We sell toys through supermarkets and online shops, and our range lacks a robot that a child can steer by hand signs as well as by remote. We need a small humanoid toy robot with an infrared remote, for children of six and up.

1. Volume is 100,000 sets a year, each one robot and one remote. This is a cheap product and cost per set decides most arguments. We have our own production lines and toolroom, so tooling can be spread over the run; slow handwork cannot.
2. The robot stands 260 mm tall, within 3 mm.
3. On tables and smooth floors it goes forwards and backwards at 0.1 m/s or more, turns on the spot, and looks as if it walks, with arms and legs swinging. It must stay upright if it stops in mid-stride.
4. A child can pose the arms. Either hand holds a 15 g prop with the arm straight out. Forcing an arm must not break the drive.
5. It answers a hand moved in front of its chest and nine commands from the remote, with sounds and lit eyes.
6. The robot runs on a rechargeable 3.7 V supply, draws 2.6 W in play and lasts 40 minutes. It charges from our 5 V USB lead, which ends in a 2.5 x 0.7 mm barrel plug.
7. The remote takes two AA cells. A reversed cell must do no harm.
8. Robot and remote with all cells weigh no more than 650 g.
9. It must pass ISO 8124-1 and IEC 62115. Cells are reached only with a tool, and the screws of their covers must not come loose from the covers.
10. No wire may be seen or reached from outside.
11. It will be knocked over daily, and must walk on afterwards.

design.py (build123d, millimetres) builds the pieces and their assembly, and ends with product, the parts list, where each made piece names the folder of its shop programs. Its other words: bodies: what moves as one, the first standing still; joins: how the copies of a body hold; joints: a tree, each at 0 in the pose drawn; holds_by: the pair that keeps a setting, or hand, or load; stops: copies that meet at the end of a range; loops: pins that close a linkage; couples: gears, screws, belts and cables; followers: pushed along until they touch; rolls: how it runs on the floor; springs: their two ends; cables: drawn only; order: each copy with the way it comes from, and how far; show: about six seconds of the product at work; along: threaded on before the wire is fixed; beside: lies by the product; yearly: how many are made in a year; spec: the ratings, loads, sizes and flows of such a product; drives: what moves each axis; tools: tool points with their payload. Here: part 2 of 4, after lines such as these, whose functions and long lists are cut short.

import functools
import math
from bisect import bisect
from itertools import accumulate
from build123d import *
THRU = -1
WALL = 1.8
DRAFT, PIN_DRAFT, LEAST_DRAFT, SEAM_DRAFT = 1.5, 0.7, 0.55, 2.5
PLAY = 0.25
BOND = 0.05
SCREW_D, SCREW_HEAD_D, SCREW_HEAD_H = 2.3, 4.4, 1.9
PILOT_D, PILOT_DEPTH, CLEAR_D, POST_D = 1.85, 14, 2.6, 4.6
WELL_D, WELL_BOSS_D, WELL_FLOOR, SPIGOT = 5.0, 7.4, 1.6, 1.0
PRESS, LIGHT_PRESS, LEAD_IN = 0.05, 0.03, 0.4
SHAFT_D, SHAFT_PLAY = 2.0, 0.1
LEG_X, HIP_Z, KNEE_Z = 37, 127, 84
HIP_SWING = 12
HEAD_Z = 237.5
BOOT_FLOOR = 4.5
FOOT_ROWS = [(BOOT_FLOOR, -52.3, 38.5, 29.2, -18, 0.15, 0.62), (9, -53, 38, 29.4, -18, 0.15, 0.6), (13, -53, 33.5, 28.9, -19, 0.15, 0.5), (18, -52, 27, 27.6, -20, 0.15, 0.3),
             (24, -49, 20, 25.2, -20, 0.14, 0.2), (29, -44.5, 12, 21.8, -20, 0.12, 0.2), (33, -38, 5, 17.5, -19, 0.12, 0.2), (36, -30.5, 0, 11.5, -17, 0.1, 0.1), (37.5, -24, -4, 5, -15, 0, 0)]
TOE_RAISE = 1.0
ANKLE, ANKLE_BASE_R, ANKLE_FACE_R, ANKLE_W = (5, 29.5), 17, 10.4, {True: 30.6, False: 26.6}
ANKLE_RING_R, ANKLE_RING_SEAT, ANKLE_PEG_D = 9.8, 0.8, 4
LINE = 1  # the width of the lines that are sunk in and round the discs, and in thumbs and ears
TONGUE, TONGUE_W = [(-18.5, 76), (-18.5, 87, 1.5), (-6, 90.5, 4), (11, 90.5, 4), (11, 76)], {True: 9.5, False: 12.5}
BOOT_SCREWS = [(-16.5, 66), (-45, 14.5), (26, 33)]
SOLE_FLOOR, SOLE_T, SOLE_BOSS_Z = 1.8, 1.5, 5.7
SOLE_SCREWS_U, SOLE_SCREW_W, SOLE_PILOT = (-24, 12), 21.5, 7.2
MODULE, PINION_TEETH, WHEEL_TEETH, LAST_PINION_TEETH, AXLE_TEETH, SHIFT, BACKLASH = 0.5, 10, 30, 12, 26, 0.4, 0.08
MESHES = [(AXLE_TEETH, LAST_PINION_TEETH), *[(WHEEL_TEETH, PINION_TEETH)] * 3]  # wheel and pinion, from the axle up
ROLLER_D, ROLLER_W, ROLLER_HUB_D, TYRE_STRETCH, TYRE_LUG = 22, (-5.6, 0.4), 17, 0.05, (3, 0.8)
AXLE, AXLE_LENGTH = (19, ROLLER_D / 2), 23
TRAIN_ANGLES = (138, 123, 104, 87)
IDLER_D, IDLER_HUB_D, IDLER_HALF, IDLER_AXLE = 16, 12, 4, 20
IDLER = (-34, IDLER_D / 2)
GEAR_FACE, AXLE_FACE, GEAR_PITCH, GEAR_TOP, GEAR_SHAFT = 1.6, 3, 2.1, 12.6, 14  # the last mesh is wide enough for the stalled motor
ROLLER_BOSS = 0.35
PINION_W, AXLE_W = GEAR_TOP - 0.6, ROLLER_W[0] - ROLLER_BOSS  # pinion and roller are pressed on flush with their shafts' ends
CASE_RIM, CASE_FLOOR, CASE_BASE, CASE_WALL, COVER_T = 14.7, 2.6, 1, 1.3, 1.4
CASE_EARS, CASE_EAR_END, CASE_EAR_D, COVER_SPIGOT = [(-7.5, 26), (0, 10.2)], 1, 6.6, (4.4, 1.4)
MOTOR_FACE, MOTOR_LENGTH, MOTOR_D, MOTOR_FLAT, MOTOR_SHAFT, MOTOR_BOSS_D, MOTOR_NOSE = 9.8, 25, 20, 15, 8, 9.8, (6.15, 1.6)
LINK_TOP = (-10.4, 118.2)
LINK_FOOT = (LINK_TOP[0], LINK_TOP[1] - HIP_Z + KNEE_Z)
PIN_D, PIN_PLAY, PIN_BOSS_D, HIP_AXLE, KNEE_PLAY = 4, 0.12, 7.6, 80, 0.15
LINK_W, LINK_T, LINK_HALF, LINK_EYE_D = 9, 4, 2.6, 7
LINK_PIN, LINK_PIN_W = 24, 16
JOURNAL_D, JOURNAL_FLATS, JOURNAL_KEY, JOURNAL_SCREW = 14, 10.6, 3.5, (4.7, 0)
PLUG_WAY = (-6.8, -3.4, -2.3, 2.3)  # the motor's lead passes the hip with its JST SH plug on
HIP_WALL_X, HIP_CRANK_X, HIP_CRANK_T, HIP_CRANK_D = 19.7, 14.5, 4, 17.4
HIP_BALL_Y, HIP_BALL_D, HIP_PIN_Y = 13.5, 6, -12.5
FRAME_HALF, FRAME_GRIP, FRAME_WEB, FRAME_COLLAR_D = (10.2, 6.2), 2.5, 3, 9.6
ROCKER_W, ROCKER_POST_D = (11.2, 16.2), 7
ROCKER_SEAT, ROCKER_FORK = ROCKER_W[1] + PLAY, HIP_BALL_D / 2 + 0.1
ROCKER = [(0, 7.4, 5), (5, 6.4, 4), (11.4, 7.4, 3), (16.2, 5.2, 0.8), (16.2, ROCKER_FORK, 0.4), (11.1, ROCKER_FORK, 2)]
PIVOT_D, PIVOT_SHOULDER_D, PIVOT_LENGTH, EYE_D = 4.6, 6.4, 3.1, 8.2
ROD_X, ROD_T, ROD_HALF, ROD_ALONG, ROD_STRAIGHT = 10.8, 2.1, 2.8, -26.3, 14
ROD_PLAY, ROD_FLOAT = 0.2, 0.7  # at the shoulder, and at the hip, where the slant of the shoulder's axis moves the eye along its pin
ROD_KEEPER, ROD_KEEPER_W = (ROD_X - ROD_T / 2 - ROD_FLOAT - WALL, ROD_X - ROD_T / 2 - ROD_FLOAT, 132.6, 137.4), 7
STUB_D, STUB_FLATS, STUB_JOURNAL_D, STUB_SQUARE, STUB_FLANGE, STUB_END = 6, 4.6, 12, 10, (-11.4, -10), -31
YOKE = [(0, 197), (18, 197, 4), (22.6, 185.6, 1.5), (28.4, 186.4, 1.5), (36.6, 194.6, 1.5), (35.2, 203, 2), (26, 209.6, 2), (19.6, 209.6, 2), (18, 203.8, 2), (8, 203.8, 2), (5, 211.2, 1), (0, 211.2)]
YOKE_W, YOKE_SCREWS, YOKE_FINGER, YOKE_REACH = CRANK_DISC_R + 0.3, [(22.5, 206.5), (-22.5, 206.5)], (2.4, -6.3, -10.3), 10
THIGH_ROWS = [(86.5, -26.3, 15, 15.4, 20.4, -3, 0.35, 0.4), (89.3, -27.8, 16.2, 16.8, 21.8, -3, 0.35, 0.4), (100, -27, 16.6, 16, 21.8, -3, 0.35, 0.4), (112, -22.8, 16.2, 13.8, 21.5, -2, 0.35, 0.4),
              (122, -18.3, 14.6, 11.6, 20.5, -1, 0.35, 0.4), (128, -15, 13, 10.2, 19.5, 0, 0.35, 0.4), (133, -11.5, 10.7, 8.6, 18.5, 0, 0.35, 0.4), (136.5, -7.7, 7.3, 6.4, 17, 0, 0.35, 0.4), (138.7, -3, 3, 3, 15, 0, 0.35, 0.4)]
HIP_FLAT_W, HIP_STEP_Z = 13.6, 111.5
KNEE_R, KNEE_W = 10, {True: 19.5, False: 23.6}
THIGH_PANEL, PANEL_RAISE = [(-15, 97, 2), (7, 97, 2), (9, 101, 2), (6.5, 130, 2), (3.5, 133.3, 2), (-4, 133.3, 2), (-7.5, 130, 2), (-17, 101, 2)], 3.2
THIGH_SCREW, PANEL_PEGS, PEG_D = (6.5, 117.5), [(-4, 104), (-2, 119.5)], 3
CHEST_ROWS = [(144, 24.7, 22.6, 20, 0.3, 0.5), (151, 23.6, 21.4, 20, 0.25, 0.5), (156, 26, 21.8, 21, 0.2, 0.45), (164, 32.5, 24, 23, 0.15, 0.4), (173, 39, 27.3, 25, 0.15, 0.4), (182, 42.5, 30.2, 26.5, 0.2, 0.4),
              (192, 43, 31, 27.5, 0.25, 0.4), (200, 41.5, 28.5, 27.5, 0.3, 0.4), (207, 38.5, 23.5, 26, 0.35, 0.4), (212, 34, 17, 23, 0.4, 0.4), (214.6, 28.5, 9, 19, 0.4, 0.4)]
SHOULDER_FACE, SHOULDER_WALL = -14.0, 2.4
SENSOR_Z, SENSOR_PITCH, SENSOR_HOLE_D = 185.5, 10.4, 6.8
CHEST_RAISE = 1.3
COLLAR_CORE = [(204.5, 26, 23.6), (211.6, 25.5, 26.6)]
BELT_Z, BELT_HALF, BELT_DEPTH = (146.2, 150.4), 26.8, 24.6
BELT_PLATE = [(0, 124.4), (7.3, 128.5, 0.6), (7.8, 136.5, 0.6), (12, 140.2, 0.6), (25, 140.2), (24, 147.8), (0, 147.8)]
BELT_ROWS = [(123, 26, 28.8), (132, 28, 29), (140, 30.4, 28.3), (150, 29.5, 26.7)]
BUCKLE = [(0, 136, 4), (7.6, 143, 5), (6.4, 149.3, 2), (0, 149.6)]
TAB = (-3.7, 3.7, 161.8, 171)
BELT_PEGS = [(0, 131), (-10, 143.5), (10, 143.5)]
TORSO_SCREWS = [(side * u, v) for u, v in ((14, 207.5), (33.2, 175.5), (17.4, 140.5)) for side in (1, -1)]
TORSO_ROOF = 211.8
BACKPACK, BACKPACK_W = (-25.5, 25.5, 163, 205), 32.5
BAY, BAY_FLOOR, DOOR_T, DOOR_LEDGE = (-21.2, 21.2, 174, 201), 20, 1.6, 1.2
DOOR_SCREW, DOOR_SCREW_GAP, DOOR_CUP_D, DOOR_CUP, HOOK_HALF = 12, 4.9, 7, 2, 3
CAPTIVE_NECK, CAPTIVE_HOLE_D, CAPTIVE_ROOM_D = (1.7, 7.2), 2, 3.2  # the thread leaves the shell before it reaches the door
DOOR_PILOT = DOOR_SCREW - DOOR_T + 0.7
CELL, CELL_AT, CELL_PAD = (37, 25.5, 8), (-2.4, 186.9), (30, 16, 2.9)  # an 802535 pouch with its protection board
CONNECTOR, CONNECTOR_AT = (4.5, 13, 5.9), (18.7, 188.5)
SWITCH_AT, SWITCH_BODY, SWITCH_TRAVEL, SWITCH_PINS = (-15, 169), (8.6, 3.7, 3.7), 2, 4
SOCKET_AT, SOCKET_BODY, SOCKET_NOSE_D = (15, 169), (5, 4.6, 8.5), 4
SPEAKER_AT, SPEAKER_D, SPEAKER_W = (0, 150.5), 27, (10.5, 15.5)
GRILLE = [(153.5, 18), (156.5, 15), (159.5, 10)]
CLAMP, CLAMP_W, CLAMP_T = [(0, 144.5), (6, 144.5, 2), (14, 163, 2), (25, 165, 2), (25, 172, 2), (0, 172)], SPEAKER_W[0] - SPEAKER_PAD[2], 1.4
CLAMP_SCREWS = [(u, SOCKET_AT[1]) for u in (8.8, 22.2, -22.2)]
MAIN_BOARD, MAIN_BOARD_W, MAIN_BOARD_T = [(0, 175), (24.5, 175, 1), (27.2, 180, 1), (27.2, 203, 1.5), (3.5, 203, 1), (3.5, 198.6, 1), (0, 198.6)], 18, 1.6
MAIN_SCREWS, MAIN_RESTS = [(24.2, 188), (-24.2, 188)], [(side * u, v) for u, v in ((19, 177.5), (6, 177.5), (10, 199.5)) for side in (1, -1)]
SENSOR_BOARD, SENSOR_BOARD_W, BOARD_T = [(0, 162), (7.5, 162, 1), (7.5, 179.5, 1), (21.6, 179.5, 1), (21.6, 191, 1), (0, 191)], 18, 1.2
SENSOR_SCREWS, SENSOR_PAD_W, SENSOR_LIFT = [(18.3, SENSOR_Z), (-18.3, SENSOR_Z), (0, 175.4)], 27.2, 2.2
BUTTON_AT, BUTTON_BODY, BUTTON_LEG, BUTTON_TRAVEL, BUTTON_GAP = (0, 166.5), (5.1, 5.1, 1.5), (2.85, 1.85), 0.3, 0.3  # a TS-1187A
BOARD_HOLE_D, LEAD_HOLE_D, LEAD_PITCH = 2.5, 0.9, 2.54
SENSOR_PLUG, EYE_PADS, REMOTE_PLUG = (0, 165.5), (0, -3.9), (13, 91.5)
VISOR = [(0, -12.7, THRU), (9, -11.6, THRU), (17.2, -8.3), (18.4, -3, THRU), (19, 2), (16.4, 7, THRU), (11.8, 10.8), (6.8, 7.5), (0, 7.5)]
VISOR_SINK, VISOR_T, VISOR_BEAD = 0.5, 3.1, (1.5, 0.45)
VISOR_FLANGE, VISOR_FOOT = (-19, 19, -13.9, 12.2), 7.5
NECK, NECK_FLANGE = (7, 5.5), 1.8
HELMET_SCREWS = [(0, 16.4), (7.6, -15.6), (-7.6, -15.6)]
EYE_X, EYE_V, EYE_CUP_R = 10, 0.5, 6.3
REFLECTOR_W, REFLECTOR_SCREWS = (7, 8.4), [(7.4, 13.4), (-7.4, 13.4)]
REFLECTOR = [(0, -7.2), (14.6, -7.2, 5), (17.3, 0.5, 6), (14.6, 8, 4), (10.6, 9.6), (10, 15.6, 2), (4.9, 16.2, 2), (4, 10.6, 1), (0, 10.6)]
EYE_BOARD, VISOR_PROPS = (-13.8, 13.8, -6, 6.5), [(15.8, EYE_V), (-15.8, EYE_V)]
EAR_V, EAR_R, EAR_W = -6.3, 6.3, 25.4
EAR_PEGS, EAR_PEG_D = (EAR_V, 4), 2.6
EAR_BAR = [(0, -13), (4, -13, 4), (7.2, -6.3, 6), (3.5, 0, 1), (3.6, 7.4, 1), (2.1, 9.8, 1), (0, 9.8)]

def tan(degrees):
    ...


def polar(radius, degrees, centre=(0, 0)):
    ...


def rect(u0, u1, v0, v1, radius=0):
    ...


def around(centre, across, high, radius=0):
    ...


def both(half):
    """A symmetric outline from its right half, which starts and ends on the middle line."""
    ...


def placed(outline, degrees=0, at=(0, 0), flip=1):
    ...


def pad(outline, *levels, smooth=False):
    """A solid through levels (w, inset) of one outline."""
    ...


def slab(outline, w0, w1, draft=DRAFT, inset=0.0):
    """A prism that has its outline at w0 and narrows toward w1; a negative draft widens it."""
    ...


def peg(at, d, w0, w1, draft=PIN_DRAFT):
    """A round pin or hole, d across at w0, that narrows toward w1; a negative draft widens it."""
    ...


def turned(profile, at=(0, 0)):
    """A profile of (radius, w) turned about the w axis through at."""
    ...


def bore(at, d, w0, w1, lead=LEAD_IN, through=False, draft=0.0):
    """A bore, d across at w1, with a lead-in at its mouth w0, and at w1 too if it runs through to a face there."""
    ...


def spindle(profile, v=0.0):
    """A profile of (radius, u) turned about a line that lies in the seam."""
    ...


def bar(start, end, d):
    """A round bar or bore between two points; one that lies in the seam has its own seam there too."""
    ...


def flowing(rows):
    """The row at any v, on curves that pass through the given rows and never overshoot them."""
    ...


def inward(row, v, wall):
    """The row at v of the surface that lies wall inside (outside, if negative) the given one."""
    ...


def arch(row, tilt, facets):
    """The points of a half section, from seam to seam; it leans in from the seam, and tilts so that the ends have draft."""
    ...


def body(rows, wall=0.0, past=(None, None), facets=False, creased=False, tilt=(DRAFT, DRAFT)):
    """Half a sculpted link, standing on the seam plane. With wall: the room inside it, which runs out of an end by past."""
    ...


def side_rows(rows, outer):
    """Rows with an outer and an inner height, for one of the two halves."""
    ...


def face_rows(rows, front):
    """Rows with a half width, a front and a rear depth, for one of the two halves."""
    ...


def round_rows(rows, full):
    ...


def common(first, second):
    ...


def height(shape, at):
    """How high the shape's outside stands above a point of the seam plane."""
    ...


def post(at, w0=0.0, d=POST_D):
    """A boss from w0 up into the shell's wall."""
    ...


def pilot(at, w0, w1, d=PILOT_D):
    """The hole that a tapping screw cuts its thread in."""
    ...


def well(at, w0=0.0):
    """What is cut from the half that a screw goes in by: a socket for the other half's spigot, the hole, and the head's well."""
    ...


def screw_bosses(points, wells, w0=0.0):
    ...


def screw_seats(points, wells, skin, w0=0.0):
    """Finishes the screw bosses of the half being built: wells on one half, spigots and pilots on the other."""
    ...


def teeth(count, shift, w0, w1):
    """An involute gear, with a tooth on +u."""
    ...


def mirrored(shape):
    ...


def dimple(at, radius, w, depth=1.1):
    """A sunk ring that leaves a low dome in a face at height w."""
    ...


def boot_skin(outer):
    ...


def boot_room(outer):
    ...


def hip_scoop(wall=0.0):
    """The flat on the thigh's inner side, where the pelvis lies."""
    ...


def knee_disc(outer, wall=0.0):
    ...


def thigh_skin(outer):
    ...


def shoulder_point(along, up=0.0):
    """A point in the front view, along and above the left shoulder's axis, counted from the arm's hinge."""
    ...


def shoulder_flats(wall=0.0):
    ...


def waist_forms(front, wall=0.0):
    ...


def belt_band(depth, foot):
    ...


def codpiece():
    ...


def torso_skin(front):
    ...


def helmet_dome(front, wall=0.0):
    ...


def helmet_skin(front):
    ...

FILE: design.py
# ---------------------------------------------------------------- Legs

def gear_centres():
    """The axle, the three gear shafts and the motor, from the floor up."""
    centres = [AXLE]
    for (count, pinion), angle in zip(MESHES, TRAIN_ANGLES):
        centres.append(polar(MODULE * (count + pinion) / 2, angle, centres[-1]))
    return centres


def gear_phases():
    """How far each member of the train is turned so that its teeth lie in the gaps of the one before."""
    phases = [0]
    for (count, pinion), angle in zip(MESHES, TRAIN_ANGLES):
        phases.append(angle + 180 - (180 - count * (angle - phases[-1])) / pinion)
    return phases


def gear_level(stage):
    """The underside of a wheel: stage 0 is the axle gear, 3 the one that the motor drives."""
    return GEAR_TOP - GEAR_PITCH * (3 - stage) - (0 if stage else AXLE_FACE - GEAR_FACE)


def sole_pilots():
    return [bar((u, SOLE_BOSS_Z - 0.5, SOLE_SCREW_W), (u, SOLE_BOSS_Z + SOLE_PILOT, SOLE_SCREW_W), PILOT_D) for u in SOLE_SCREWS_U]


@functools.cache
def boot_half(outer, over_gears, sole_holes=True):
    """over_gears: the half on the +x side, which bears on the gear cover; the other takes the gear case's pegs."""
    skin, knee, cover_w = boot_skin(outer), (0, KNEE_Z), CASE_RIM + COVER_T
    with BuildPart(mode=Mode.PRIVATE) as room:
        add(boot_room(outer))
        add(screw_bosses(BOOT_SCREWS, not outer), mode=Mode.SUBTRACT)
        add([post(at, cover_w, 6.8) if over_gears else post(at, -0.5, 5) for at in CASE_EARS], mode=Mode.SUBTRACT)
        add(post(IDLER, IDLER_HALF + PLAY), mode=Mode.SUBTRACT)
        add([slab(rect(u - POST_D / 2, u + POST_D / 2, SOLE_BOSS_Z + 0.02, SOLE_BOSS_Z + SOLE_PILOT + 1.2), SOLE_SCREW_W - POST_D / 2, 32, -LEAST_DRAFT) for u in SOLE_SCREWS_U], mode=Mode.SUBTRACT)
        add([post(ANKLE, ANKLE_W[outer] - 5.4, ANKLE_PEG_D + 2.8), post(LINK_FOOT, -0.5, PIN_BOSS_D)] if outer else post(LINK_FOOT, LINK_W + PLAY, PIN_BOSS_D), mode=Mode.SUBTRACT)
    with BuildPart() as half:
        add(skin)
        add(room.part, mode=Mode.SUBTRACT)
        screw_seats(BOOT_SCREWS, not outer, skin)
        if over_gears:
            add([peg(at, SCREW_HEAD_D + 0.2, cover_w - 0.5, height(skin, at) - 4.2) for at in CASE_EARS], mode=Mode.SUBTRACT)
        else:
            add([peg(at, 4.9, 1, -CASE_EAR_END) for at in CASE_EARS])
            add([peg(at, 3.05, -CASE_EAR_END - 0.5, 19, LEAST_DRAFT) for at in CASE_EARS], mode=Mode.SUBTRACT)
        add(peg(IDLER, SHAFT_D + 0.15, IDLER_HALF, IDLER_AXLE / 2 + 0.2, LEAST_DRAFT), mode=Mode.SUBTRACT)
        add(peg(knee, (POST_D if outer else WELL_BOSS_D) + 2 * TONGUE_W[outer] * tan(PIN_DRAFT) + KNEE_PLAY, TONGUE_W[outer] - 3, 16, 0), mode=Mode.SUBTRACT)
        if outer:
            add(peg(ANKLE, ANKLE_PEG_D, ANKLE_W[outer] - 6, 32, 0), mode=Mode.SUBTRACT)
            add([bore(LINK_FOOT, PIN_D + 0.02, 0, LINK_PIN - LINK_PIN_W + PLAY, draft=LEAST_DRAFT), peg(LINK_FOOT, 2.8, 1, height(skin, LINK_FOOT) - 2.6)], mode=Mode.SUBTRACT)
        else:
            add([bore(LINK_FOOT, PIN_D - PRESS, LINK_W + PLAY, LINK_PIN_W), peg(LINK_FOOT, 2.8, LINK_W + 1, height(skin, LINK_FOOT) - 2.6)], mode=Mode.SUBTRACT)
        if sole_holes:
            add(sole_pilots(), mode=Mode.SUBTRACT)
    return half.part


def make_left_boot_outer(sole_holes=True):
    return boot_half(True, True, sole_holes)


def make_left_boot_inner(sole_holes=True):
    return mirrored(boot_half(False, False, sole_holes))


def make_right_boot_outer(sole_holes=True):
    return mirrored(boot_half(True, False, sole_holes))


def make_right_boot_inner(sole_holes=True):
    return boot_half(False, True, sole_holes)


def make_ankle_ring():
    with BuildPart() as ring:
        add(turned([(0, -4), (ANKLE_PEG_D / 2 - 0.3, -4), (ANKLE_PEG_D / 2 - 0.1, -3.6), ((ANKLE_PEG_D - BOND) / 2, 0), (ANKLE_RING_R, 0), (ANKLE_RING_R - 0.1, 1.9, 0.5), (0, 1.9)]))
        add(dimple((0, 0), 7.2, 1.9, 0.9), mode=Mode.SUBTRACT)
        add([peg((0, 0), 1.9, -4.5, -0.3), *(slab(around((side * 8.6, 0), 4, LINE), 1.3, 3, -DRAFT) for side in (1, -1))], mode=Mode.SUBTRACT)
    return ring.part


def sole_outline(z, inset):
    half = arch(inward(flowing(FOOT_ROWS), BOOT_FLOOR, 0), 0, False)
    _, u0, u1, wide, crest, *_ = FOOT_ROWS[0]
    points = [(p.Z * (1 - inset / wide), crest + (p.X - crest) * (1 - inset / abs((u0 if p.X < crest else u1) - crest)), z) for p in half]
    return Wire([Edge.make_bspline([(side * x, y, h) for x, y, h in points[::side]], [0, 0, 0, *range(8), 7, 7, 7], 3) for side in (1, -1)])


def make_sole():
    """Drawn as it lies under the boot."""
    screws = [(side * SOLE_SCREW_W, u) for u in SOLE_SCREWS_U for side in (1, -1)]
    with BuildPart() as sole:
        add(Solid.make_loft([sole_outline(SOLE_FLOOR, 0.6 - TOE_RAISE), sole_outline(SOLE_FLOOR + 0.8, 0.1 - TOE_RAISE), sole_outline(BOOT_FLOOR, -TOE_RAISE)], ruled=True))
        add(Solid.make_loft([sole_outline(SOLE_FLOOR + SOLE_T, 1.4), sole_outline(BOOT_FLOOR + 1, 1.3)], ruled=True), mode=Mode.SUBTRACT)
        add([peg(at, WELL_BOSS_D, SOLE_FLOOR + 1, SOLE_BOSS_Z, DRAFT) for at in screws])
        add([tool for at in screws for tool in (peg(at, WELL_D, 1, SOLE_BOSS_Z - WELL_FLOOR, DRAFT), peg(at, CLEAR_D, 1, 7, 0))], mode=Mode.SUBTRACT)
        add(slab(around((0, IDLER[0]), 2 * IDLER_HALF + 1.6, IDLER_D - 1, 1), 1, 5), mode=Mode.SUBTRACT)
        add(slab([(ROLLER_W[0] - 0.8, AXLE[0] - 9, 1), (ROLLER_W[1] + 0.8, AXLE[0] - 9, 1), (ROLLER_W[1] + 3, AXLE[0] - 6, 1), (17, AXLE[0] - 6, 1), (17, AXLE[0] + 6, 1), (ROLLER_W[1] + 3, AXLE[0] + 6, 1),
                  (ROLLER_W[1] + 0.8, AXLE[0] + 9, 1), (ROLLER_W[0] - 0.8, AXLE[0] + 9, 1)], 1, 5), mode=Mode.SUBTRACT)
    return sole.part


def motor_outline(grow=0.0, at=(0, 0)):
    """A 130 can: round sides, two flats."""
    corner = math.sqrt((MOTOR_D / 2 + grow) ** 2 - (MOTOR_FLAT / 2 + grow) ** 2)
    side = [(corner, -MOTOR_FLAT / 2 - grow), (*polar(MOTOR_D / 2 + grow, -24), THRU), (MOTOR_D / 2 + grow, 0, THRU), (*polar(MOTOR_D / 2 + grow, 24), THRU), (corner, MOTOR_FLAT / 2 + grow)]
    return placed(side, 0, at) + placed(side, 180, at)


def case_form(w1, floors, draft=1.1):
    """The gear case's outline from its rim to w1, or with floors down to the floor of each chamber."""
    *shafts, motor = gear_centres()
    ends = [CASE_BASE] * 3 + [MOTOR_FACE - 1.1, MOTOR_FACE - MOTOR_LENGTH - CASE_WALL] if floors else [w1] * 5
    drums = [peg(at, MODULE * count + 2 + 2 * CASE_WALL, CASE_RIM, end, draft) for at, count, end in zip(shafts, (AXLE_TEETH, *[WHEEL_TEETH] * 3), ends)]
    webs = [slab(placed(rect(0, 6, -2.2, 2.2), math.degrees(math.atan2(near[1] - at[1], near[0] - at[0])), at), CASE_RIM, w1) for at, near in zip(CASE_EARS, (shafts[2], shafts[1]))]
    return [*drums, slab(motor_outline(CASE_WALL + 0.35, motor), CASE_RIM, ends[-1], PIN_DRAFT if floors else draft), *webs]


def make_gear_case():
    *shafts, motor = gear_centres()
    motor_end, seats = MOTOR_FACE - MOTOR_LENGTH, [gear_level(0) - 0.5, *(gear_level(stage) - 0.4 for stage in range(3))]
    with BuildPart(mode=Mode.PRIVATE) as room:
        add([peg(at, MODULE * count + 2, CASE_RIM + 0.1, floor, 1.1) for at, count, floor in zip(shafts, (AXLE_TEETH, *[WHEEL_TEETH] * 3), [CASE_FLOOR] * 3 + [MOTOR_FACE + 0.3])])
        add([peg(at, 3.9, seat, 0, -DRAFT) for at, seat in zip(shafts, seats)], mode=Mode.SUBTRACT)
        add(slab(motor_outline(0.35, motor), CASE_RIM + 0.1, motor_end, LEAST_DRAFT))
    with BuildPart() as case:
        add(case_form(CASE_RIM - 2.5, True))
        add(peg(shafts[3], 4.4, MOTOR_FACE, CASE_BASE, DRAFT))
        add([peg(at, CASE_EAR_D, CASE_RIM, CASE_EAR_END, 3) for at in CASE_EARS] + [peg(at, 2.9, CASE_EAR_END, CASE_EAR_END - 3, DRAFT) for at in CASE_EARS])
        add(room.part, mode=Mode.SUBTRACT)
        add([tool for at in CASE_EARS for tool in (pilot(at, CASE_RIM - 1, CASE_EAR_END + 1.5), bore(at, COVER_SPIGOT[0] + PLAY, CASE_RIM, CASE_RIM - COVER_SPIGOT[1] - 0.1, 0.3))], mode=Mode.SUBTRACT)
        add([bore(shafts[stage], SHAFT_D - LIGHT_PRESS, seats[stage], CASE_RIM + COVER_T - GEAR_SHAFT, 0.3) for stage in (1, 2, 3)], mode=Mode.SUBTRACT)
        add(bore(AXLE, SHAFT_D + SHAFT_PLAY, seats[0], 0, 0.3), mode=Mode.SUBTRACT)
        add([bore(motor, MOTOR_BOSS_D + 0.15, motor_end, motor_end - 3), slab(around((motor[0], motor[1] + 5.6), 11, 3, 0.5), motor_end + 1, motor_end - 3, 0)], mode=Mode.SUBTRACT)
    return case.part

def make_gear_cover():
    """Two spigots guide it onto the case, and the first and last gear shafts place it. Its collar, open toward the first wheel, seats the motor's nose and bears on the can."""
    *shafts, motor = gear_centres()
    top, nose, seat = CASE_RIM + COVER_T, (MOTOR_NOSE[0] + BOND) / 2, MOTOR_FACE + BOND
    faces = {stage: gear_level(stage) + GEAR_FACE + 0.2 for stage in (1, 2, 3)}
    slot = placed(around((0, 0), SHAFT_D + BOND + PLAY, SHAFT_D + BOND, 0.9), math.degrees(math.atan2(shafts[3][1] - shafts[1][1], shafts[3][0] - shafts[1][0])), shafts[1])
    with BuildPart() as cover:
        add(case_form(top, False, 30) + [peg(at, CASE_EAR_D, CASE_RIM, top, DRAFT) for at in CASE_EARS])
        add([peg(at, COVER_SPIGOT[0], CASE_RIM, CASE_RIM - COVER_SPIGOT[1], DRAFT) for at in CASE_EARS])
        add([peg(at, 4.2, top - 0.5, top + 1, DRAFT) for at in shafts[1:]])
        add([peg(shafts[stage], 3.9, CASE_RIM + 0.5, w) for stage, w in faces.items()])
        add(peg(motor, 10, CASE_RIM, seat).cut(peg(shafts[3], MODULE * WHEEL_TEETH + 1.4, CASE_RIM + 0.5, 5, -DRAFT)))
        add(turned([(0, seat - 0.1), (nose + 0.4, seat - 0.1), (nose, seat + 0.3), (nose, seat + MOTOR_NOSE[1]), (nose + 0.4, PINION_W - 0.2), (nose + 0.55, top + 1), (0, top + 1)], motor), mode=Mode.SUBTRACT)
        add([bore(shafts[stage], SHAFT_D + room, faces[stage], top + 0.1, 0.3) for stage, room in ((2, PLAY), (3, BOND))] + [bore(AXLE, SHAFT_D + SHAFT_PLAY, CASE_RIM, 20, 0.3)], mode=Mode.SUBTRACT)
        add(pad(slot, (faces[1] - 0.1, -0.35), (faces[1] + 0.25, 0), (top + 0.1, 0)), mode=Mode.SUBTRACT)
        add([peg(at, CLEAR_D, 8, 20, 0) for at in CASE_EARS], mode=Mode.SUBTRACT)
    return cover.part


def make_motor_pinion():
    with BuildPart() as pinion:
        add(teeth(PINION_TEETH, SHIFT, 0, MOTOR_FACE + MOTOR_SHAFT - PINION_W))
        add(bore((0, 0), SHAFT_D - PRESS, 0, MOTOR_SHAFT, 0.3), mode=Mode.SUBTRACT)
    return pinion.part


def gear_cluster(stage):
    """A wheel on a pinion that reaches down past the next wheel."""
    foot = gear_level(stage - 1) - gear_level(stage) - 0.2
    with BuildPart() as gear:
        add(teeth(WHEEL_TEETH, -SHIFT, 0, GEAR_FACE))
        add(teeth(MESHES[stage - 1][1], SHIFT, 0, foot))
        add(bore((0, 0), SHAFT_D + SHAFT_PLAY, foot, 3, 0.3), mode=Mode.SUBTRACT)
    return gear.part


def make_compound_gear():
    return gear_cluster(2)


def make_wide_compound_gear():
    return gear_cluster(1)


def make_axle_gear():
    with BuildPart() as gear:
        add(teeth(AXLE_TEETH, -SHIFT, 0, AXLE_FACE))
        add(peg((0, 0), 4.2, 0, -0.3, 0))
        add(bore((0, 0), SHAFT_D - PRESS, -0.3, 4, 0.3), mode=Mode.SUBTRACT)
    return gear.part


def tyre_lugs(d, half, draft):
    """Lugs on a rim, by turns on its two halves: they key the tyre round and sideways, and neither piece has an undercut."""
    lug = rect(d / 2 - 0.9, d / 2 + TYRE_LUG[1], -TYRE_LUG[0] / 2, TYRE_LUG[0] / 2)
    return [slab(placed(lug, 30 + 60 * k), 0, (-1) ** k * half, draft) for k in range(6)]


def wheel(d, half, hub_half, bore_d):
    """Rim, web and hub about the plane w = 0."""
    upper = [(d / 2 - half * tan(LEAST_DRAFT), half, 0.3), (d / 2 - 1.4, half), (d / 2 - 1.5, 0.7), (2.3, 0.7), (2.2, hub_half), (0, hub_half)]
    with BuildPart() as part:
        add(turned([(d / 2, 0), *upper, *[(r, -w, *rest) for r, w, *rest in upper[::-1]]]))
        add(tyre_lugs(d, half - 0.4, DRAFT))
        add(bore((0, 0), bore_d, -hub_half, hub_half, 0.3, through=True), mode=Mode.SUBTRACT)
    return part.part


def wheel_tyre(d, hub_d, half, treads):
    with BuildPart() as tyre:
        Cylinder(d / 2, 2 * half)
        add([peg((0, 0), (1 - TYRE_STRETCH) * hub_d, 0, way * (half + 1), -LEAST_DRAFT) for way in (1, -1)], mode=Mode.SUBTRACT)
        add(tyre_lugs(hub_d, half + 1, -LEAST_DRAFT), mode=Mode.SUBTRACT)
        with PolarLocations(d / 2 + 0.15, treads, 180 / treads):
            Cylinder(0.6, 2 * half, mode=Mode.SUBTRACT)
    return tyre.part


def make_drive_roller():
    half = (ROLLER_W[1] - ROLLER_W[0]) / 2
    return wheel(ROLLER_HUB_D, half, half + ROLLER_BOSS, SHAFT_D - PRESS)


def make_tyre():
    return wheel_tyre(ROLLER_D, ROLLER_HUB_D, (ROLLER_W[1] - ROLLER_W[0]) / 2, 24)


def make_idler():
    return wheel(IDLER_HUB_D, IDLER_HALF - ROLLER_BOSS, IDLER_HALF, SHAFT_D + 0.2)


def make_idler_tyre():
    """Its grip keeps the toe from skidding, so that a driven foot steps ahead."""
    return wheel_tyre(IDLER_D, IDLER_HUB_D, IDLER_HALF - ROLLER_BOSS, 12)


def journal_key(w0, w1, grow=0.0):
    """The end of the hip journal, with two flats; it narrows toward w1."""
    return common(peg((0, 0), JOURNAL_D - 0.2 + 2 * grow, w0, w1, LEAST_DRAFT), slab(rect(-JOURNAL_D, JOURNAL_D, -JOURNAL_FLATS / 2 - grow, JOURNAL_FLATS / 2 + grow), w0, w1, LEAST_DRAFT))


@functools.cache
def thigh_half(outer):
    skin, knee, hip = thigh_skin(outer), (0, KNEE_Z), (0, HIP_Z)
    key_w = LEG_X - HIP_WALL_X + PLAY
    end_w = key_w + JOURNAL_KEY
    with BuildPart(mode=Mode.PRIVATE) as room:
        add(body(side_rows(THIGH_ROWS, outer), WALL, past=(1, None)))
        if not outer:
            add(hip_scoop(WALL), mode=Mode.SUBTRACT)
        add(post(knee, TONGUE_W[outer] + PLAY, 2 * KNEE_R + 0.5), mode=Mode.SUBTRACT)
        add(knee_disc(outer, WALL + 0.2))
        add(screw_bosses([knee, THIGH_SCREW], not outer), mode=Mode.SUBTRACT)
        if outer:
            add([post(hip, -0.5, PIN_BOSS_D), *(post(at, height(skin, at) - 4.2, PEG_D + 2.4) for at in PANEL_PEGS)], mode=Mode.SUBTRACT)
    with BuildPart() as half:
        add(skin)
        add(peg(knee, (WELL_BOSS_D, POST_D)[outer] + 0.01, 0, KNEE_W[outer] - 2, -PIN_DRAFT))
        add(room.part, mode=Mode.SUBTRACT)
        screw_seats([knee, THIGH_SCREW], not outer, skin)
        if outer:
            add([peg(at, PEG_D + 0.2, 5, 22) for at in PANEL_PEGS], mode=Mode.SUBTRACT)
            add(peg(hip, PIN_BOSS_D - 0.1, 1, -2.5))
            add([bore(hip, PIN_D + PIN_PLAY, -2.5, HIP_AXLE / 2 - LEG_X + 0.4, 0.6, draft=LEAST_DRAFT), peg(hip, 2.8, 0, height(skin, hip) - 2.4)], mode=Mode.SUBTRACT)
        else:
            add([peg(hip, HIP_CRANK_D, HIP_FLAT_W - 1, HIP_FLAT_W + 0.45), peg(hip, JOURNAL_D, HIP_FLAT_W, key_w, LEAST_DRAFT), Pos(*hip) * journal_key(key_w, end_w)])
            add(pilot((JOURNAL_SCREW[0], HIP_Z), end_w + 0.1, HIP_FLAT_W - 0.6), mode=Mode.SUBTRACT)
            add(slab(placed(rect(-JOURNAL_D / 2 - 0.5, PIN_D / 2 + 0.3, *PLUG_WAY[2:], 1.6), at=hip), HIP_FLAT_W - 3, end_w + 0.5, -PIN_DRAFT), mode=Mode.SUBTRACT)  # for the axle and the motor's lead
            # The links' axle runs in this slot, whose ends stop the leg.
            reach, middle, wide = math.dist(LINK_TOP, hip), math.degrees(math.atan2(LINK_TOP[1] - HIP_Z, LINK_TOP[0])), PIN_D + 1
            sweep = math.radians(HIP_SWING) - (wide - PIN_D) / 2 / reach
            add(slab(placed(around((reach * math.cos(sweep), 0), wide, 2 * reach * math.sin(sweep) + wide, wide / 2), middle, hip), HIP_FLAT_W - 3, HIP_FLAT_W + 1, -PIN_DRAFT), mode=Mode.SUBTRACT)
    return half.part


def make_left_thigh_outer():
    return thigh_half(True)


def make_left_thigh_inner():
    return mirrored(thigh_half(False))


def make_right_thigh_outer():
    return mirrored(thigh_half(True))


def make_right_thigh_inner():
    return thigh_half(False)


@functools.cache
def make_left_thigh_panel():
    rows = side_rows(THIGH_ROWS, True)
    thigh = body(rows)
    with BuildPart() as panel:
        add(common(body(rows, -PANEL_RAISE + 1.2), slab(THIGH_PANEL, 3, 25)))
        add(common(body(rows, -PANEL_RAISE), slab(THIGH_PANEL, 3, 25, inset=1.8)))
        add(body(rows, -BOND), mode=Mode.SUBTRACT)
        add([peg(at, PEG_D - PLAY, height(thigh, at) + 1, height(thigh, at) - 3.8) for at in PANEL_PEGS])
    return panel.part


def make_right_thigh_panel():
    return mirrored(make_left_thigh_panel())


def make_leg_link():
    """The lower eye is at the origin."""
    eyes, hub = [(0, 0), (0, HIP_Z - KNEE_Z)], LINK_W - PLAY
    with BuildPart() as link:
        add(slab(rect(-LINK_HALF, LINK_HALF, 0, eyes[1][1]), 0, LINK_T, PIN_DRAFT))
        add([peg(at, LINK_EYE_D, 0, hub, LEAST_DRAFT) for at in eyes])
        add([bore(at, PIN_D + PIN_PLAY, 0, hub, through=True) for at in eyes], mode=Mode.SUBTRACT)
    return link.part


def rod_pin(at, w0, way):
    """The rod's eye slips over it sideways."""
    return turned([(0, w0 - way), (PIVOT_D / 2, w0 - way), (PIVOT_D / 2, w0 + 0.3 * way), (PIVOT_D / 2 - 0.12, w0 + way * (PIVOT_LENGTH - 0.6)), (PIVOT_D / 2 - 0.6, w0 + way * PIVOT_LENGTH), (0, w0 + way * PIVOT_LENGTH)], at)


def make_hip_crank():
    """w runs toward the middle of the robot."""
    half, cup_end, pin = HIP_CRANK_T / 2, HIP_CRANK_X - HIP_WALL_X + PLAY, (HIP_PIN_Y, 0)
    floor, neck = cup_end + JOURNAL_KEY, [(7, -4.8), (ROCKER_W[0] - 0.2, -2.05), (HIP_BALL_Y, -1.4)]
    with BuildPart() as crank:
        for w in (half, -half):
            add([slab(rect(HIP_PIN_Y, 0, -2.9, 2.9), 0, w), slab(neck + [(u, -v) for u, v in neck[::-1]], 0, w), peg(pin, PIVOT_SHOULDER_D + 0.2, 0, w, DRAFT)])
        add([peg((0, 0), HIP_CRANK_D, 0, half), peg((0, 0), HIP_CRANK_D, 0, cup_end)])
        add(Pos(HIP_BALL_Y, 0) * Solid.make_sphere(HIP_BALL_D / 2).rotate(Axis.Z, 180))
        add(rod_pin(pin, half + ROD_FLOAT - ROD_PLAY, 1))
        add([journal_key(cup_end, floor, 0.05), bore((0, 0), PIN_D + PIN_PLAY, half, floor - 0.5, 0.3), peg(JOURNAL_SCREW, CLEAR_D, floor - 0.5, half + 1, 0)], mode=Mode.SUBTRACT)
        add([slab(rect(*PLUG_WAY, 0.8), floor - 0.5, half + 1, -PIN_DRAFT), peg(pin, 2.2, -half - 0.5, half + 1), peg((HIP_BALL_Y + 0.4, 0), 1.8, -4, 1)], mode=Mode.SUBTRACT)
    return crank.part


def make_hip_rocker():
    half, thick = ROCKER + [(u, -v, r) for u, v, r in ROCKER[:0:-1]], ROCKER_W[1] - ROCKER_W[0]
    with BuildPart() as rocker:
        add(slab(half + placed(half, 180), 0, thick, LEAST_DRAFT))
        add([slab(around((side * 7.6, 0), 3, 7, 1.2), w, w + way * 1.4) for side in (1, -1) for w, way in ((0, 1), (thick, -1))], mode=Mode.SUBTRACT)
        add(bore((0, 0), ROCKER_POST_D + 0.2, 0, thick, through=True), mode=Mode.SUBTRACT)
    return rocker.part


def frame_pilot():
    return bar((ROCKER_W[0] - 1.4, HIP_Z, 0), (ROCKER_SEAT + SPIGOT + 0.5, HIP_Z, 0), PILOT_D)


def make_hip_frame(pilot_hole=True):
    """A sleeve for each axle, and the rocker's post, which is screwed to the rear shell; u runs toward the back."""
    hip, collar, end = (0, HIP_Z), ROCKER_W[0] - PLAY, ROCKER_SEAT + SPIGOT
    reach, middle = math.dist(LINK_TOP, hip), math.degrees(math.atan2(LINK_TOP[1] - HIP_Z, LINK_TOP[0]))
    with BuildPart() as frame:
        for way in (1, -1):
            add([peg(at, PIN_BOSS_D, 0, way * half) for at, half in zip((hip, LINK_TOP), FRAME_HALF)])
            for length, turn in ((reach, middle), (collar - 1, 0)):  # two arms, each a cross in section
                add([slab(placed(rect(0, length, -across / 2, across / 2), turn, hip), 0, way * high / 2) for across, high in ((PIN_BOSS_D - 0.8, FRAME_WEB), (FRAME_WEB - 0.6, FRAME_COLLAR_D - 1.4))])
        add(spindle([(0, collar - 2), (FRAME_COLLAR_D / 2, collar - 1.9), (FRAME_COLLAR_D / 2, collar - 0.03), (ROCKER_POST_D / 2, collar), (ROCKER_POST_D / 2, ROCKER_SEAT - 0.3), (ROCKER_POST_D / 2 - 0.3, ROCKER_SEAT),
                     (POST_D / 2 - 0.05, ROCKER_SEAT), (POST_D / 2 - 0.05, end - 0.4), (POST_D / 2 - 0.4, end), (0, end)], HIP_Z))
        for at, half in zip((hip, LINK_TOP), FRAME_HALF):  # the bores are straight where they grip
            add([peg(at, PIN_D - PRESS, -FRAME_GRIP, FRAME_GRIP, 0), *(bore(at, PIN_D - PRESS, way * half, way * FRAME_GRIP, draft=LEAST_DRAFT) for way in (1, -1))], mode=Mode.SUBTRACT)
        if pilot_hole:
            add(frame_pilot(), mode=Mode.SUBTRACT)
    return frame.part


# ---------------------------------------------------------------- Torso

def hatch_outline(bay, screw_side, grow=0.0):
    """A door over a bay, with a tab for its screw on one side."""
    u0, u1, v0, v1 = bay[0] - DOOR_LEDGE - grow, bay[1] + DOOR_LEDGE + grow, bay[2] - DOOR_LEDGE - grow, bay[3] + DOOR_LEDGE + grow
    near, far = (v1, v0) if screw_side > 0 else (v0, v1)
    tip, half = hatch_screw(bay, screw_side)[1] + screw_side * (DOOR_CUP_D / 2 + 0.2 + grow), DOOR_CUP_D / 2 + 0.2 + grow
    return [(u0, far, 1.5), (u1, far, 1.5), (u1, near, 1.5), (half, near), (half, tip, 3), (-half, tip, 3), (-half, near), (u0, near, 1.5)]


def hatch_screw(bay, screw_side):
    return 0, bay[3 if screw_side > 0 else 2] + screw_side * DOOR_SCREW_GAP


def hatch_cuts(bay, screw_side, floor, top):
    """The bay, the door's seat, the screw's pilot, and the window that the door's hook and the leads pass."""
    edge, seat, screw = bay[2 if screw_side > 0 else 3], top - DOOR_T, hatch_screw(bay, screw_side)
    window, under = rect(-HOOK_HALF - 0.4, HOOK_HALF + 0.4, *sorted((edge + screw_side * 2.6, edge - screw_side * 2.6))), seat - DOOR_CUP
    return [slab(rect(*bay, 1), floor, top + 1, -PIN_DRAFT), slab(hatch_outline(bay, screw_side, 0.15), seat, top + 1, -DRAFT), slab(window, seat - 1.2, floor - 3, -PIN_DRAFT),
            peg(screw, DOOR_CUP_D + 0.4, under, seat + 0.1, -DRAFT), peg(screw, CAPTIVE_ROOM_D, under + 0.1, under + DOOR_T - CAPTIVE_NECK[1]), pilot(screw, under - 4, under - DOOR_PILOT)]


def hatch_boss(bay, screw_side, top):
    """What stands inside the shell round the door's cup and its screw."""
    screw, edge, under = hatch_screw(bay, screw_side), bay[3 if screw_side > 0 else 2], top - DOOR_T - DOOR_CUP
    return [post(screw, under - 1.3, DOOR_CUP_D + 3.2), slab(rect(-2.8, 2.8, *sorted((edge, screw[1] + screw_side * 4.5)), 0.6), under - DOOR_PILOT - 1, top + 1, -PIN_DRAFT)]


def hatch(bay, screw_side, top):
    edge, seat, screw = bay[2 if screw_side > 0 else 3], top - DOOR_T, hatch_screw(bay, screw_side)
    span = lambda a, b: rect(-HOOK_HALF, HOOK_HALF, *sorted((edge + screw_side * a, edge + screw_side * b)))
    with BuildPart() as door:
        add(slab(hatch_outline((bay[0] + PLAY, bay[1] - PLAY, *bay[2:]), screw_side), seat, top))  # narrower than its seat by room for the gate's stub
        add(slab(span(1.0, 2.3), seat + 0.5, seat - 2.7, PIN_DRAFT))
        add(slab(span(1.6, -1.0), seat - 1.45, seat - 2.65, DRAFT, 0.1))
        add(slab(rect(-HOOK_HALF - 0.5, HOOK_HALF + 0.5, *sorted((edge + screw_side * 1.05, edge - screw_side * 4))), seat - 1.45, top + 1, -DRAFT), mode=Mode.SUBTRACT)  # frees the hook's top in the mould
        add(peg(screw, DOOR_CUP_D, seat, seat - DOOR_CUP, DRAFT))
        add([peg(screw, SCREW_HEAD_D + 0.4, top - DOOR_CUP, top + 1, -DRAFT), peg(screw, CAPTIVE_HOLE_D, seat - DOOR_CUP - 1, top, 0)], mode=Mode.SUBTRACT)
    return door.part


def neck_rows(v0, v1, grow=0.0):
    return round_rows([(v0, NECK[0] + grow, NECK[1] + grow), (v1, NECK[0] + grow, NECK[1] + grow)], 0.6)


def torso_room(front):
    with BuildPart() as room:
        add(waist_forms(front, WALL))
        add(shoulder_flats(SHOULDER_WALL), mode=Mode.SUBTRACT)
        add([slab(placed(rect(HIP_WALL_X, 26, 110, 135.5), flip=side), 0, 20, -LEAST_DRAFT) for side in (1, -1)], mode=Mode.SUBTRACT)
        if not front:
            add(body(round_rows(COLLAR_CORE, 0.2)))
            add([slab(rect(u - 2.4, u + 2.4, v, TORSO_ROOF + 1), -0.5, 30, -PIN_DRAFT) for u, v in TORSO_SCREWS[:2]], mode=Mode.SUBTRACT)
        add([slab(rect(*sorted((u, 1.25 * u)), v - 1.8, v + 0.7), -0.5, 30, -LEAST_DRAFT) for u, v in TORSO_SCREWS[-2:]], mode=Mode.SUBTRACT)
        add(screw_bosses(TORSO_SCREWS, not front), mode=Mode.SUBTRACT)
    return room.part


def torso_bearings():
    """The half bores for shoulders and neck, and those that back the hips' axle under a knock."""
    shoulders = [bar(*[(side * u, v, 0) for u, v in (shoulder_point(-12), shoulder_point(-17.3))], STUB_JOURNAL_D + PLAY) for side in (1, -1)]
    hips = [bar((side * (HIP_WALL_X - 1), HIP_Z, 0), (side * 25, HIP_Z, 0), JOURNAL_D + 0.4) for side in (1, -1)]
    return [*shoulders, *hips, body(neck_rows(TORSO_ROOF - 1, 217, 0.1))]


def sensor_row():
    return [(k * SENSOR_PITCH, SENSOR_Z) for k in (-1, 0, 1)]


def make_torso_front():
    skin = torso_skin(True)
    with BuildPart(mode=Mode.PRIVATE) as room:
        add(torso_room(True))
        add([post(at, SENSOR_BOARD_W) for at in SENSOR_SCREWS], mode=Mode.SUBTRACT)
        add([post(at, height(skin, at) - 4.4, PEG_D + 2.4) for at in BELT_PEGS], mode=Mode.SUBTRACT)
        add(slab(around((0, SENSOR_Z), 2 * SENSOR_PITCH + 9.4, 12, 4.5), SENSOR_PAD_W, 33, -DRAFT), mode=Mode.SUBTRACT)
        add([slab(placed(rect(*ROD_KEEPER, 0.5), flip=side), ROD_KEEPER_W, 30, -LEAST_DRAFT, 0.15) for side in (1, -1)], mode=Mode.SUBTRACT)
    with BuildPart() as half:
        add(skin)
        add(room.part, mode=Mode.SUBTRACT)
        screw_seats(TORSO_SCREWS, False, skin)
        add(torso_bearings(), mode=Mode.SUBTRACT)
        half_notch, mouth = PIN_D / 2 + 0.08, PIN_D / 2 + 0.9  # these notches back the links' axle
        notch = [(-mouth, -1), (mouth + 2, -1), (mouth + 2, 5), (half_notch + 0.05, 6.5), (half_notch, half_notch - LINK_TOP[0], half_notch), (-half_notch, half_notch - LINK_TOP[0], half_notch), (-half_notch - 0.1, 3)]
        add([Plane.YZ * slab(placed(notch, 0, (LINK_TOP[1], 0)), side * (HIP_WALL_X - 5), side * 25, 0) for side in (1, -1)], mode=Mode.SUBTRACT)
        add([pilot(at, SENSOR_BOARD_W - 0.1, height(skin, at) - 2.6) for at in SENSOR_SCREWS], mode=Mode.SUBTRACT)
        add([peg(at, PEG_D, 16, 32, 0) for at in BELT_PEGS], mode=Mode.SUBTRACT)
        add([peg(at, SENSOR_HOLE_D, SENSOR_PAD_W - 0.5, 34, -DRAFT) for at in sensor_row()] + [slab(around((0, SENSOR_Z), 2 * SENSOR_PITCH, 1.2), SENSOR_PAD_W - 0.5, 34, -PIN_DRAFT)], mode=Mode.SUBTRACT)
        add(peg((0, SENSOR_Z), SENSOR_HOLE_D - 1, SENSOR_PAD_W + 1.5, 32, -48), mode=Mode.SUBTRACT)
        add(slab(rect(*TAB, 0.6), 19.5, 31, -PIN_DRAFT), mode=Mode.SUBTRACT)
    return half.part


def bay_ribs():
    """They place the cell and its connector, and leave the leads a way."""
    above, (u, v), half = CELL_AT[1] + CELL[1] / 2 + PLAY, CONNECTOR_AT, CONNECTOR[1] / 2 + PLAY
    return [rect(x - 0.6, x + 0.6, above, BAY[3] + 0.6) for x in (-16, -7)] + [rect(u + 1.2, BAY[1] + 0.6, *sorted((v + side * half, v + side * (half + 1.2)))) for side in (1, -1)]


def make_torso_rear():
    skin, inner = torso_skin(False), BACKPACK_W - WALL
    with BuildPart(mode=Mode.PRIVATE) as room:
        add(torso_room(False))
        add(slab(rect(-22.4, 22.4, BACKPACK[2] + 2.6, BAY[2], 1), 16, inner, PIN_DRAFT))
        add(slab(rect(BAY[0] - 1.5, BAY[1] + 1.5, BAY[2] - 1.5, BAY[3] + 1.5, 2), BAY_FLOOR - 1.5, 32, -PIN_DRAFT), mode=Mode.SUBTRACT)
        add(hatch_boss(BAY, -1, BACKPACK_W), mode=Mode.SUBTRACT)
        frames = [(BAY[0] - 1.8, SWITCH_AT[0] + SWITCH_BODY[0] / 2 + 1.5), (CLAMP_SCREWS[0][0], BAY[1] + 1.8)]
        add([slab(rect(*span, BACKPACK[2], BAY[2]), inner - 2.4, 32, -PIN_DRAFT) for span in frames], mode=Mode.SUBTRACT)
        add([slab(around(at, size[0] + 0.3, size[1] + 0.3), inner, inner - 3, -PIN_DRAFT) for at, size in ((SWITCH_AT, SWITCH_BODY), (SOCKET_AT, SOCKET_BODY))])
        add(slab(around(CLAMP_SCREWS[0], 1.4, 9.4), BAY_FLOOR - 1.2, 32, -PIN_DRAFT), mode=Mode.SUBTRACT)
        seat = [(SPEAKER_D / 2 + 0.15, 13), (SPEAKER_D / 2 + 1.3, 13), (SPEAKER_D / 2 + 1.5, 26), (SPEAKER_D / 2 - 1.3, 26), (SPEAKER_D / 2 - 1.1, SPEAKER_W[1]), (SPEAKER_D / 2 + 0.1, SPEAKER_W[1])]
        add(turned(seat, SPEAKER_AT), mode=Mode.SUBTRACT)
        add([post(at, CLAMP_W) for at in CLAMP_SCREWS] + [post((0, HIP_Z), ROCKER_SEAT, FRAME_COLLAR_D)], mode=Mode.SUBTRACT)
        add([post(at, MAIN_BOARD_W) for at in MAIN_SCREWS] + [peg(at, 3, MAIN_BOARD_W, BAY_FLOOR, -DRAFT) for at in MAIN_RESTS], mode=Mode.SUBTRACT)
        add([tool for u, v in YOKE_SCREWS for tool in (post((u, v), -0.5), slab(rect(u - 0.6, u + 0.6, v, TORSO_ROOF + 1), -0.5, 30, -LEAST_DRAFT))], mode=Mode.SUBTRACT)
    with BuildPart() as half:
        add(skin)
        add(room.part, mode=Mode.SUBTRACT)
        screw_seats(TORSO_SCREWS, True, skin)
        add(torso_bearings(), mode=Mode.SUBTRACT)
        add([peg(at, POST_D - 0.1, 1, -YOKE_W) for at in YOKE_SCREWS])
        add([well((0, HIP_Z), ROCKER_SEAT), *(pilot(at, -YOKE_W - 0.1, 0) for at in YOKE_SCREWS)], mode=Mode.SUBTRACT)
        add(hatch_cuts(BAY, -1, BAY_FLOOR, BACKPACK_W), mode=Mode.SUBTRACT)
        add([slab(rib, BAY_FLOOR - 0.3, BAY_FLOOR + CELL[2] - 1, PIN_DRAFT) for rib in bay_ribs()])
        add([pilot(at, CLAMP_W - 0.1, 17.6) for at in CLAMP_SCREWS] + [pilot(at, MAIN_BOARD_W - 0.1, MAIN_BOARD_W + 5) for at in MAIN_SCREWS], mode=Mode.SUBTRACT)
        add([slab(around(SWITCH_AT, SWITCH_TRAVEL + 2.2, 2.2, 0.4), inner - 0.5, BACKPACK_W + 1, -DRAFT), peg(SOCKET_AT, SOCKET_NOSE_D + 0.2, inner - 0.5, BACKPACK_W + 1, -DRAFT)], mode=Mode.SUBTRACT)
        add([slab(around((0, v), long, 1.4, 0.65), 16.5, 25, -DRAFT) for v, long in GRILLE], mode=Mode.SUBTRACT)
    return mirrored(half.part)


def make_belt():
    plate, skin = round_rows(BELT_ROWS, 0.4), torso_skin(True)
    with BuildPart() as belt:
        add(belt_band(BELT_DEPTH, BELT_Z[0] - 1.8))
        add(common(body(plate), slab(both(BELT_PLATE), 10, 35, 0.8)))
        add(Compound([slab(around((0, v), 18, 1), 27, 32, -DRAFT) for v in (129.6, 132, 134.4)]).cut(body(plate, 0.35)), mode=Mode.SUBTRACT)
        add(pad(both(BUCKLE), (22, 0), (28.6, 0.2), (29.6, 1.2)))
        add(pad(both(BUCKLE), (28.9, 3), (30, 1.9)), mode=Mode.SUBTRACT)
        add(pad(both(BUCKLE), (28, 3.3), (29.9, 4)))
        add([*waist_forms(True, -BOND), Pos(0, 0, BOND) * codpiece()], mode=Mode.SUBTRACT)
        add([peg(at, PEG_D - PLAY, height(skin, at) + 0.8, height(skin, at) - 4) for at in BELT_PEGS])
    return belt.part


def make_chest_tab():
    chest = face_rows(CHEST_ROWS, True)
    with BuildPart() as tab:
        add(common(body(chest, -CHEST_RAISE - 0.2), slab(rect(*TAB, 0.6), 19, 31, PIN_DRAFT, 0.1)))
        add(common(body(chest, -CHEST_RAISE - 0.8), slab(rect(TAB[0], TAB[1], TAB[3] - 3, TAB[3], 0.5), 19, 31, PIN_DRAFT, 0.25)))
        add(common(body(chest, WALL + BOND), slab(rect(*TAB, 0.6), 19, 31, PIN_DRAFT, -1.2)))
        add(body(chest, WALL + 1.1), mode=Mode.SUBTRACT)
        add(peg(BUTTON_AT, 2.6, 24, SENSOR_BOARD_W + BUTTON_BODY[2] + BUTTON_GAP))
    return tab.part


def make_sensor_sleeve():
    with BuildPart() as sleeve:
        add([peg(at, 8.3, SENSOR_BOARD_W, SENSOR_PAD_W) for at in sensor_row()] + [slab(around((0, SENSOR_Z), 2 * SENSOR_PITCH, 1.6), SENSOR_BOARD_W, SENSOR_PAD_W, PIN_DRAFT)])
        add([peg(at, SENSOR_HOLE_D - 0.15, SENSOR_PAD_W - 1, SENSOR_PAD_W + (3.2 if at[0] else 2)) for at in sensor_row()])
        add(slab(around((0, SENSOR_Z), 2 * SENSOR_PITCH, 1.05), SENSOR_PAD_W - 1, SENSOR_PAD_W + 1.95, PIN_DRAFT))
        bore = [(0, SENSOR_BOARD_W - 1), (3.1, SENSOR_BOARD_W - 1), (3.0, 21.6), (2.65, 22), (2.58, 26.6), (2.3, 27.6), (2.25, 32), (0, 32)]
        add([turned(bore, at) for at in sensor_row()], mode=Mode.SUBTRACT)
    return sleeve.part


def make_speaker_clamp():
    """Its tongue holds the speaker; a blade beside the switch's pins and a post behind the socket take the user's push."""
    back = BACKPACK_W - WALL - BOND
    with BuildPart() as clamp:
        add(slab(both(CLAMP), CLAMP_W, CLAMP_W - CLAMP_T))
        add([slab(around((SWITCH_AT[0], SWITCH_AT[1] - 1.75), 7, 2.2, 0.6), CLAMP_W, back - SWITCH_BODY[2], PIN_DRAFT), peg(SOCKET_AT, 3.4, CLAMP_W, back - SOCKET_BODY[2])])
        add([peg(at, CLEAR_D, 5, 12, 0) for at in CLAMP_SCREWS], mode=Mode.SUBTRACT)
    return mirrored(clamp.part)

def make_shoulder_yoke():
    near = ROD_ALONG - ROD_T / 2 - ROD_PLAY - 0.2
    finger = [(*shoulder_point(along, up), 0.5) for along, up in ((near, YOKE_FINGER[1]), (near - YOKE_FINGER[0], YOKE_FINGER[1]), (near - YOKE_FINGER[0], YOKE_FINGER[2]), (near, YOKE_FINGER[2]))]
    with BuildPart() as yoke:
        add(slab(both(YOKE), YOKE_W, YOKE_W + WALL))
        add([slab(placed(finger, flip=side), YOKE_W, -YOKE_REACH, LEAST_DRAFT, -0.15) for side in (1, -1)])
        add(slab(rect(-4, 4, TORSO_ROOF - NECK_FLANGE - 0.4, TORSO_ROOF - 0.8, 0.4), YOKE_W, NECK[1] + NECK_FLANGE + PLAY))
        add([peg(at, CLEAR_D, YOKE_W - 1, YOKE_W + 3, 0) for at in YOKE_SCREWS], mode=Mode.SUBTRACT)
    return yoke.part


def make_battery_door():
    return mirrored(hatch(BAY, -1, BACKPACK_W))


def circuit_board(outline, thickness, holes=(), leads=(), hole_d=BOARD_HOLE_D):
    with BuildPart() as board:
        add(slab(outline, 0, thickness, 0))
        add([peg(at, hole_d, -1, 3, 0) for at in holes] + [peg(at, LEAD_HOLE_D, -1, 3, 0) for at in leads], mode=Mode.SUBTRACT)
    return board.part


def lamp_leads(at, count=2):
    return [(at[0] + (k - (count - 1) / 2) * (LEAD_PITCH if count == 2 else 1.8), at[1]) for k in range(count)]


def make_main_board():
    """It lies in the rear shell with its sockets toward the open front; the cell's lead comes up through its notch."""
    return circuit_board(both(MAIN_BOARD), MAIN_BOARD_T, MAIN_SCREWS)


def make_sensor_board():
    return circuit_board(both(SENSOR_BOARD), BOARD_T, SENSOR_SCREWS, [lead for at in sensor_row() for lead in lamp_leads(at, 2 if at[0] else 3)])


# ---------------------------------------------------------------- Head

def visor_window(grow=0.0, draft=-1.0):
    return slab(both(VISOR), VISOR_FOOT, 28, draft, -grow)


@functools.cache
def helmet_half(front):
    skin, roof, top = helmet_skin(front), TORSO_ROOF - HEAD_Z - 0.2, CHEST_ROWS[-1][0] - HEAD_Z
    with BuildPart(mode=Mode.PRIVATE) as room:
        add(helmet_dome(front, WALL))
        add(body(neck_rows(roof - 4, -17, -1.6)))
        add(screw_bosses(HELMET_SCREWS, not front), mode=Mode.SUBTRACT)
        add([post(at, REFLECTOR_W[1]) for at in REFLECTOR_SCREWS] if front else [post(at, -0.5, 3.1) for at in VISOR_PROPS], mode=Mode.SUBTRACT)
    with BuildPart() as half:
        add(skin)
        add([body(neck_rows(roof - 1, -19)), body(neck_rows(roof - NECK_FLANGE, roof, NECK_FLANGE)), body(neck_rows(top - 0.1, -19.5, 1.2))])
        add(room.part, mode=Mode.SUBTRACT)
        screw_seats(HELMET_SCREWS, not front, skin)
        add([bar((side * 17.5, v, 0), (side * 24, v, 0), EAR_PEG_D + 0.1) for v in EAR_PEGS for side in (1, -1)], mode=Mode.SUBTRACT)
        if front:
            add(visor_window(), mode=Mode.SUBTRACT)
            add([pilot(at, REFLECTOR_W[1] - 0.1, 15.5) for at in REFLECTOR_SCREWS], mode=Mode.SUBTRACT)
        else:
            add([peg(at, 3, 1, 0.2 - REFLECTOR_W[0]) for at in VISOR_PROPS])  # behind the reflector, they take a push on the visor
    return half.part


def make_helmet_front():
    return helmet_half(True)


def make_helmet_rear():
    return mirrored(helmet_half(False))


def make_visor():
    with BuildPart() as visor:
        add(common(helmet_dome(True, VISOR_SINK), visor_window(-0.05, 0.6)))
        add(common(helmet_dome(True, WALL + BOND), slab(rect(*VISOR_FLANGE), VISOR_FOOT, 28)))
        add(helmet_dome(True, VISOR_T), mode=Mode.SUBTRACT)
        add([post(at, 0, POST_D + 0.5) for at in HELMET_SCREWS[1:] + REFLECTOR_SCREWS], mode=Mode.SUBTRACT)
    return visor.part


def make_eye_reflector():
    low, top = REFLECTOR_W
    eyes = [(side * EYE_X, EYE_V) for side in (1, -1)]
    with BuildPart() as reflector:
        add([peg(at, 2 * EYE_CUP_R, top - 0.5, 17) for at in eyes])
        add(helmet_dome(True, VISOR_T + BOND), mode=Mode.INTERSECT)
        add(slab(both(REFLECTOR), low, top))
        add(peg((0, EYE_V), POST_D, top - 0.5, top + 5))
        add([turned([(0, low - 1), (3.05, low - 1), (3.1, top + 0.5), (EYE_CUP_R - 1.3, top + 2.6), (EYE_CUP_R - 1.2, 20), (0, 20)], at) for at in eyes], mode=Mode.SUBTRACT)
        add([pilot((0, EYE_V), low - 0.1, top + 4.1), *(peg(at, CLEAR_D, low - 1, top + 1, 0) for at in REFLECTOR_SCREWS)], mode=Mode.SUBTRACT)
        add(slab(around(EYE_PADS, LEAD_PITCH + 2.2, 2.2, 1), low - 0.5, top + 0.5, -DRAFT), mode=Mode.SUBTRACT)  # room for the leads' solder
    return reflector.part


def make_eye_board():
    return circuit_board(rect(*EYE_BOARD, 2), BOARD_T, [(0, EYE_V)], [lead for at in ((EYE_X, EYE_V), (-EYE_X, EYE_V), EYE_PADS) for lead in lamp_leads(at)])


def make_ear():
    """w runs outward from the middle of the head."""
    dome = helmet_dome(True, -BOND)
    with BuildPart() as ear:
        add(pad(both(EAR_BAR), (14, 0), (EAR_W - 2.6, 0.2), (EAR_W - 1.6, 0.9)))
        add(turned([(0, 14), (EAR_R - 0.1, 14), (EAR_R - 0.3, EAR_W - 1.2), (EAR_R - 1.3, EAR_W, 0.5), (0, EAR_W)], (0, EAR_V)))
        add(dimple((0, EAR_V), 3.7, EAR_W, 0.8), mode=Mode.SUBTRACT)
        add([slab(rect(-3, 3, -11.4, -8.6, 1), 13, EAR_W - 3.4), slab(rect(-LINE, LINE, 1, 7, 0.5), EAR_W - 2, EAR_W, -10)], mode=Mode.SUBTRACT)
        add([half.rotate(Axis.Y, 90) for half in (dome, mirrored(dome))], mode=Mode.SUBTRACT)
        add([peg((0, v), EAR_PEG_D, 23, 18.4) for v in EAR_PEGS])
    return ear.part
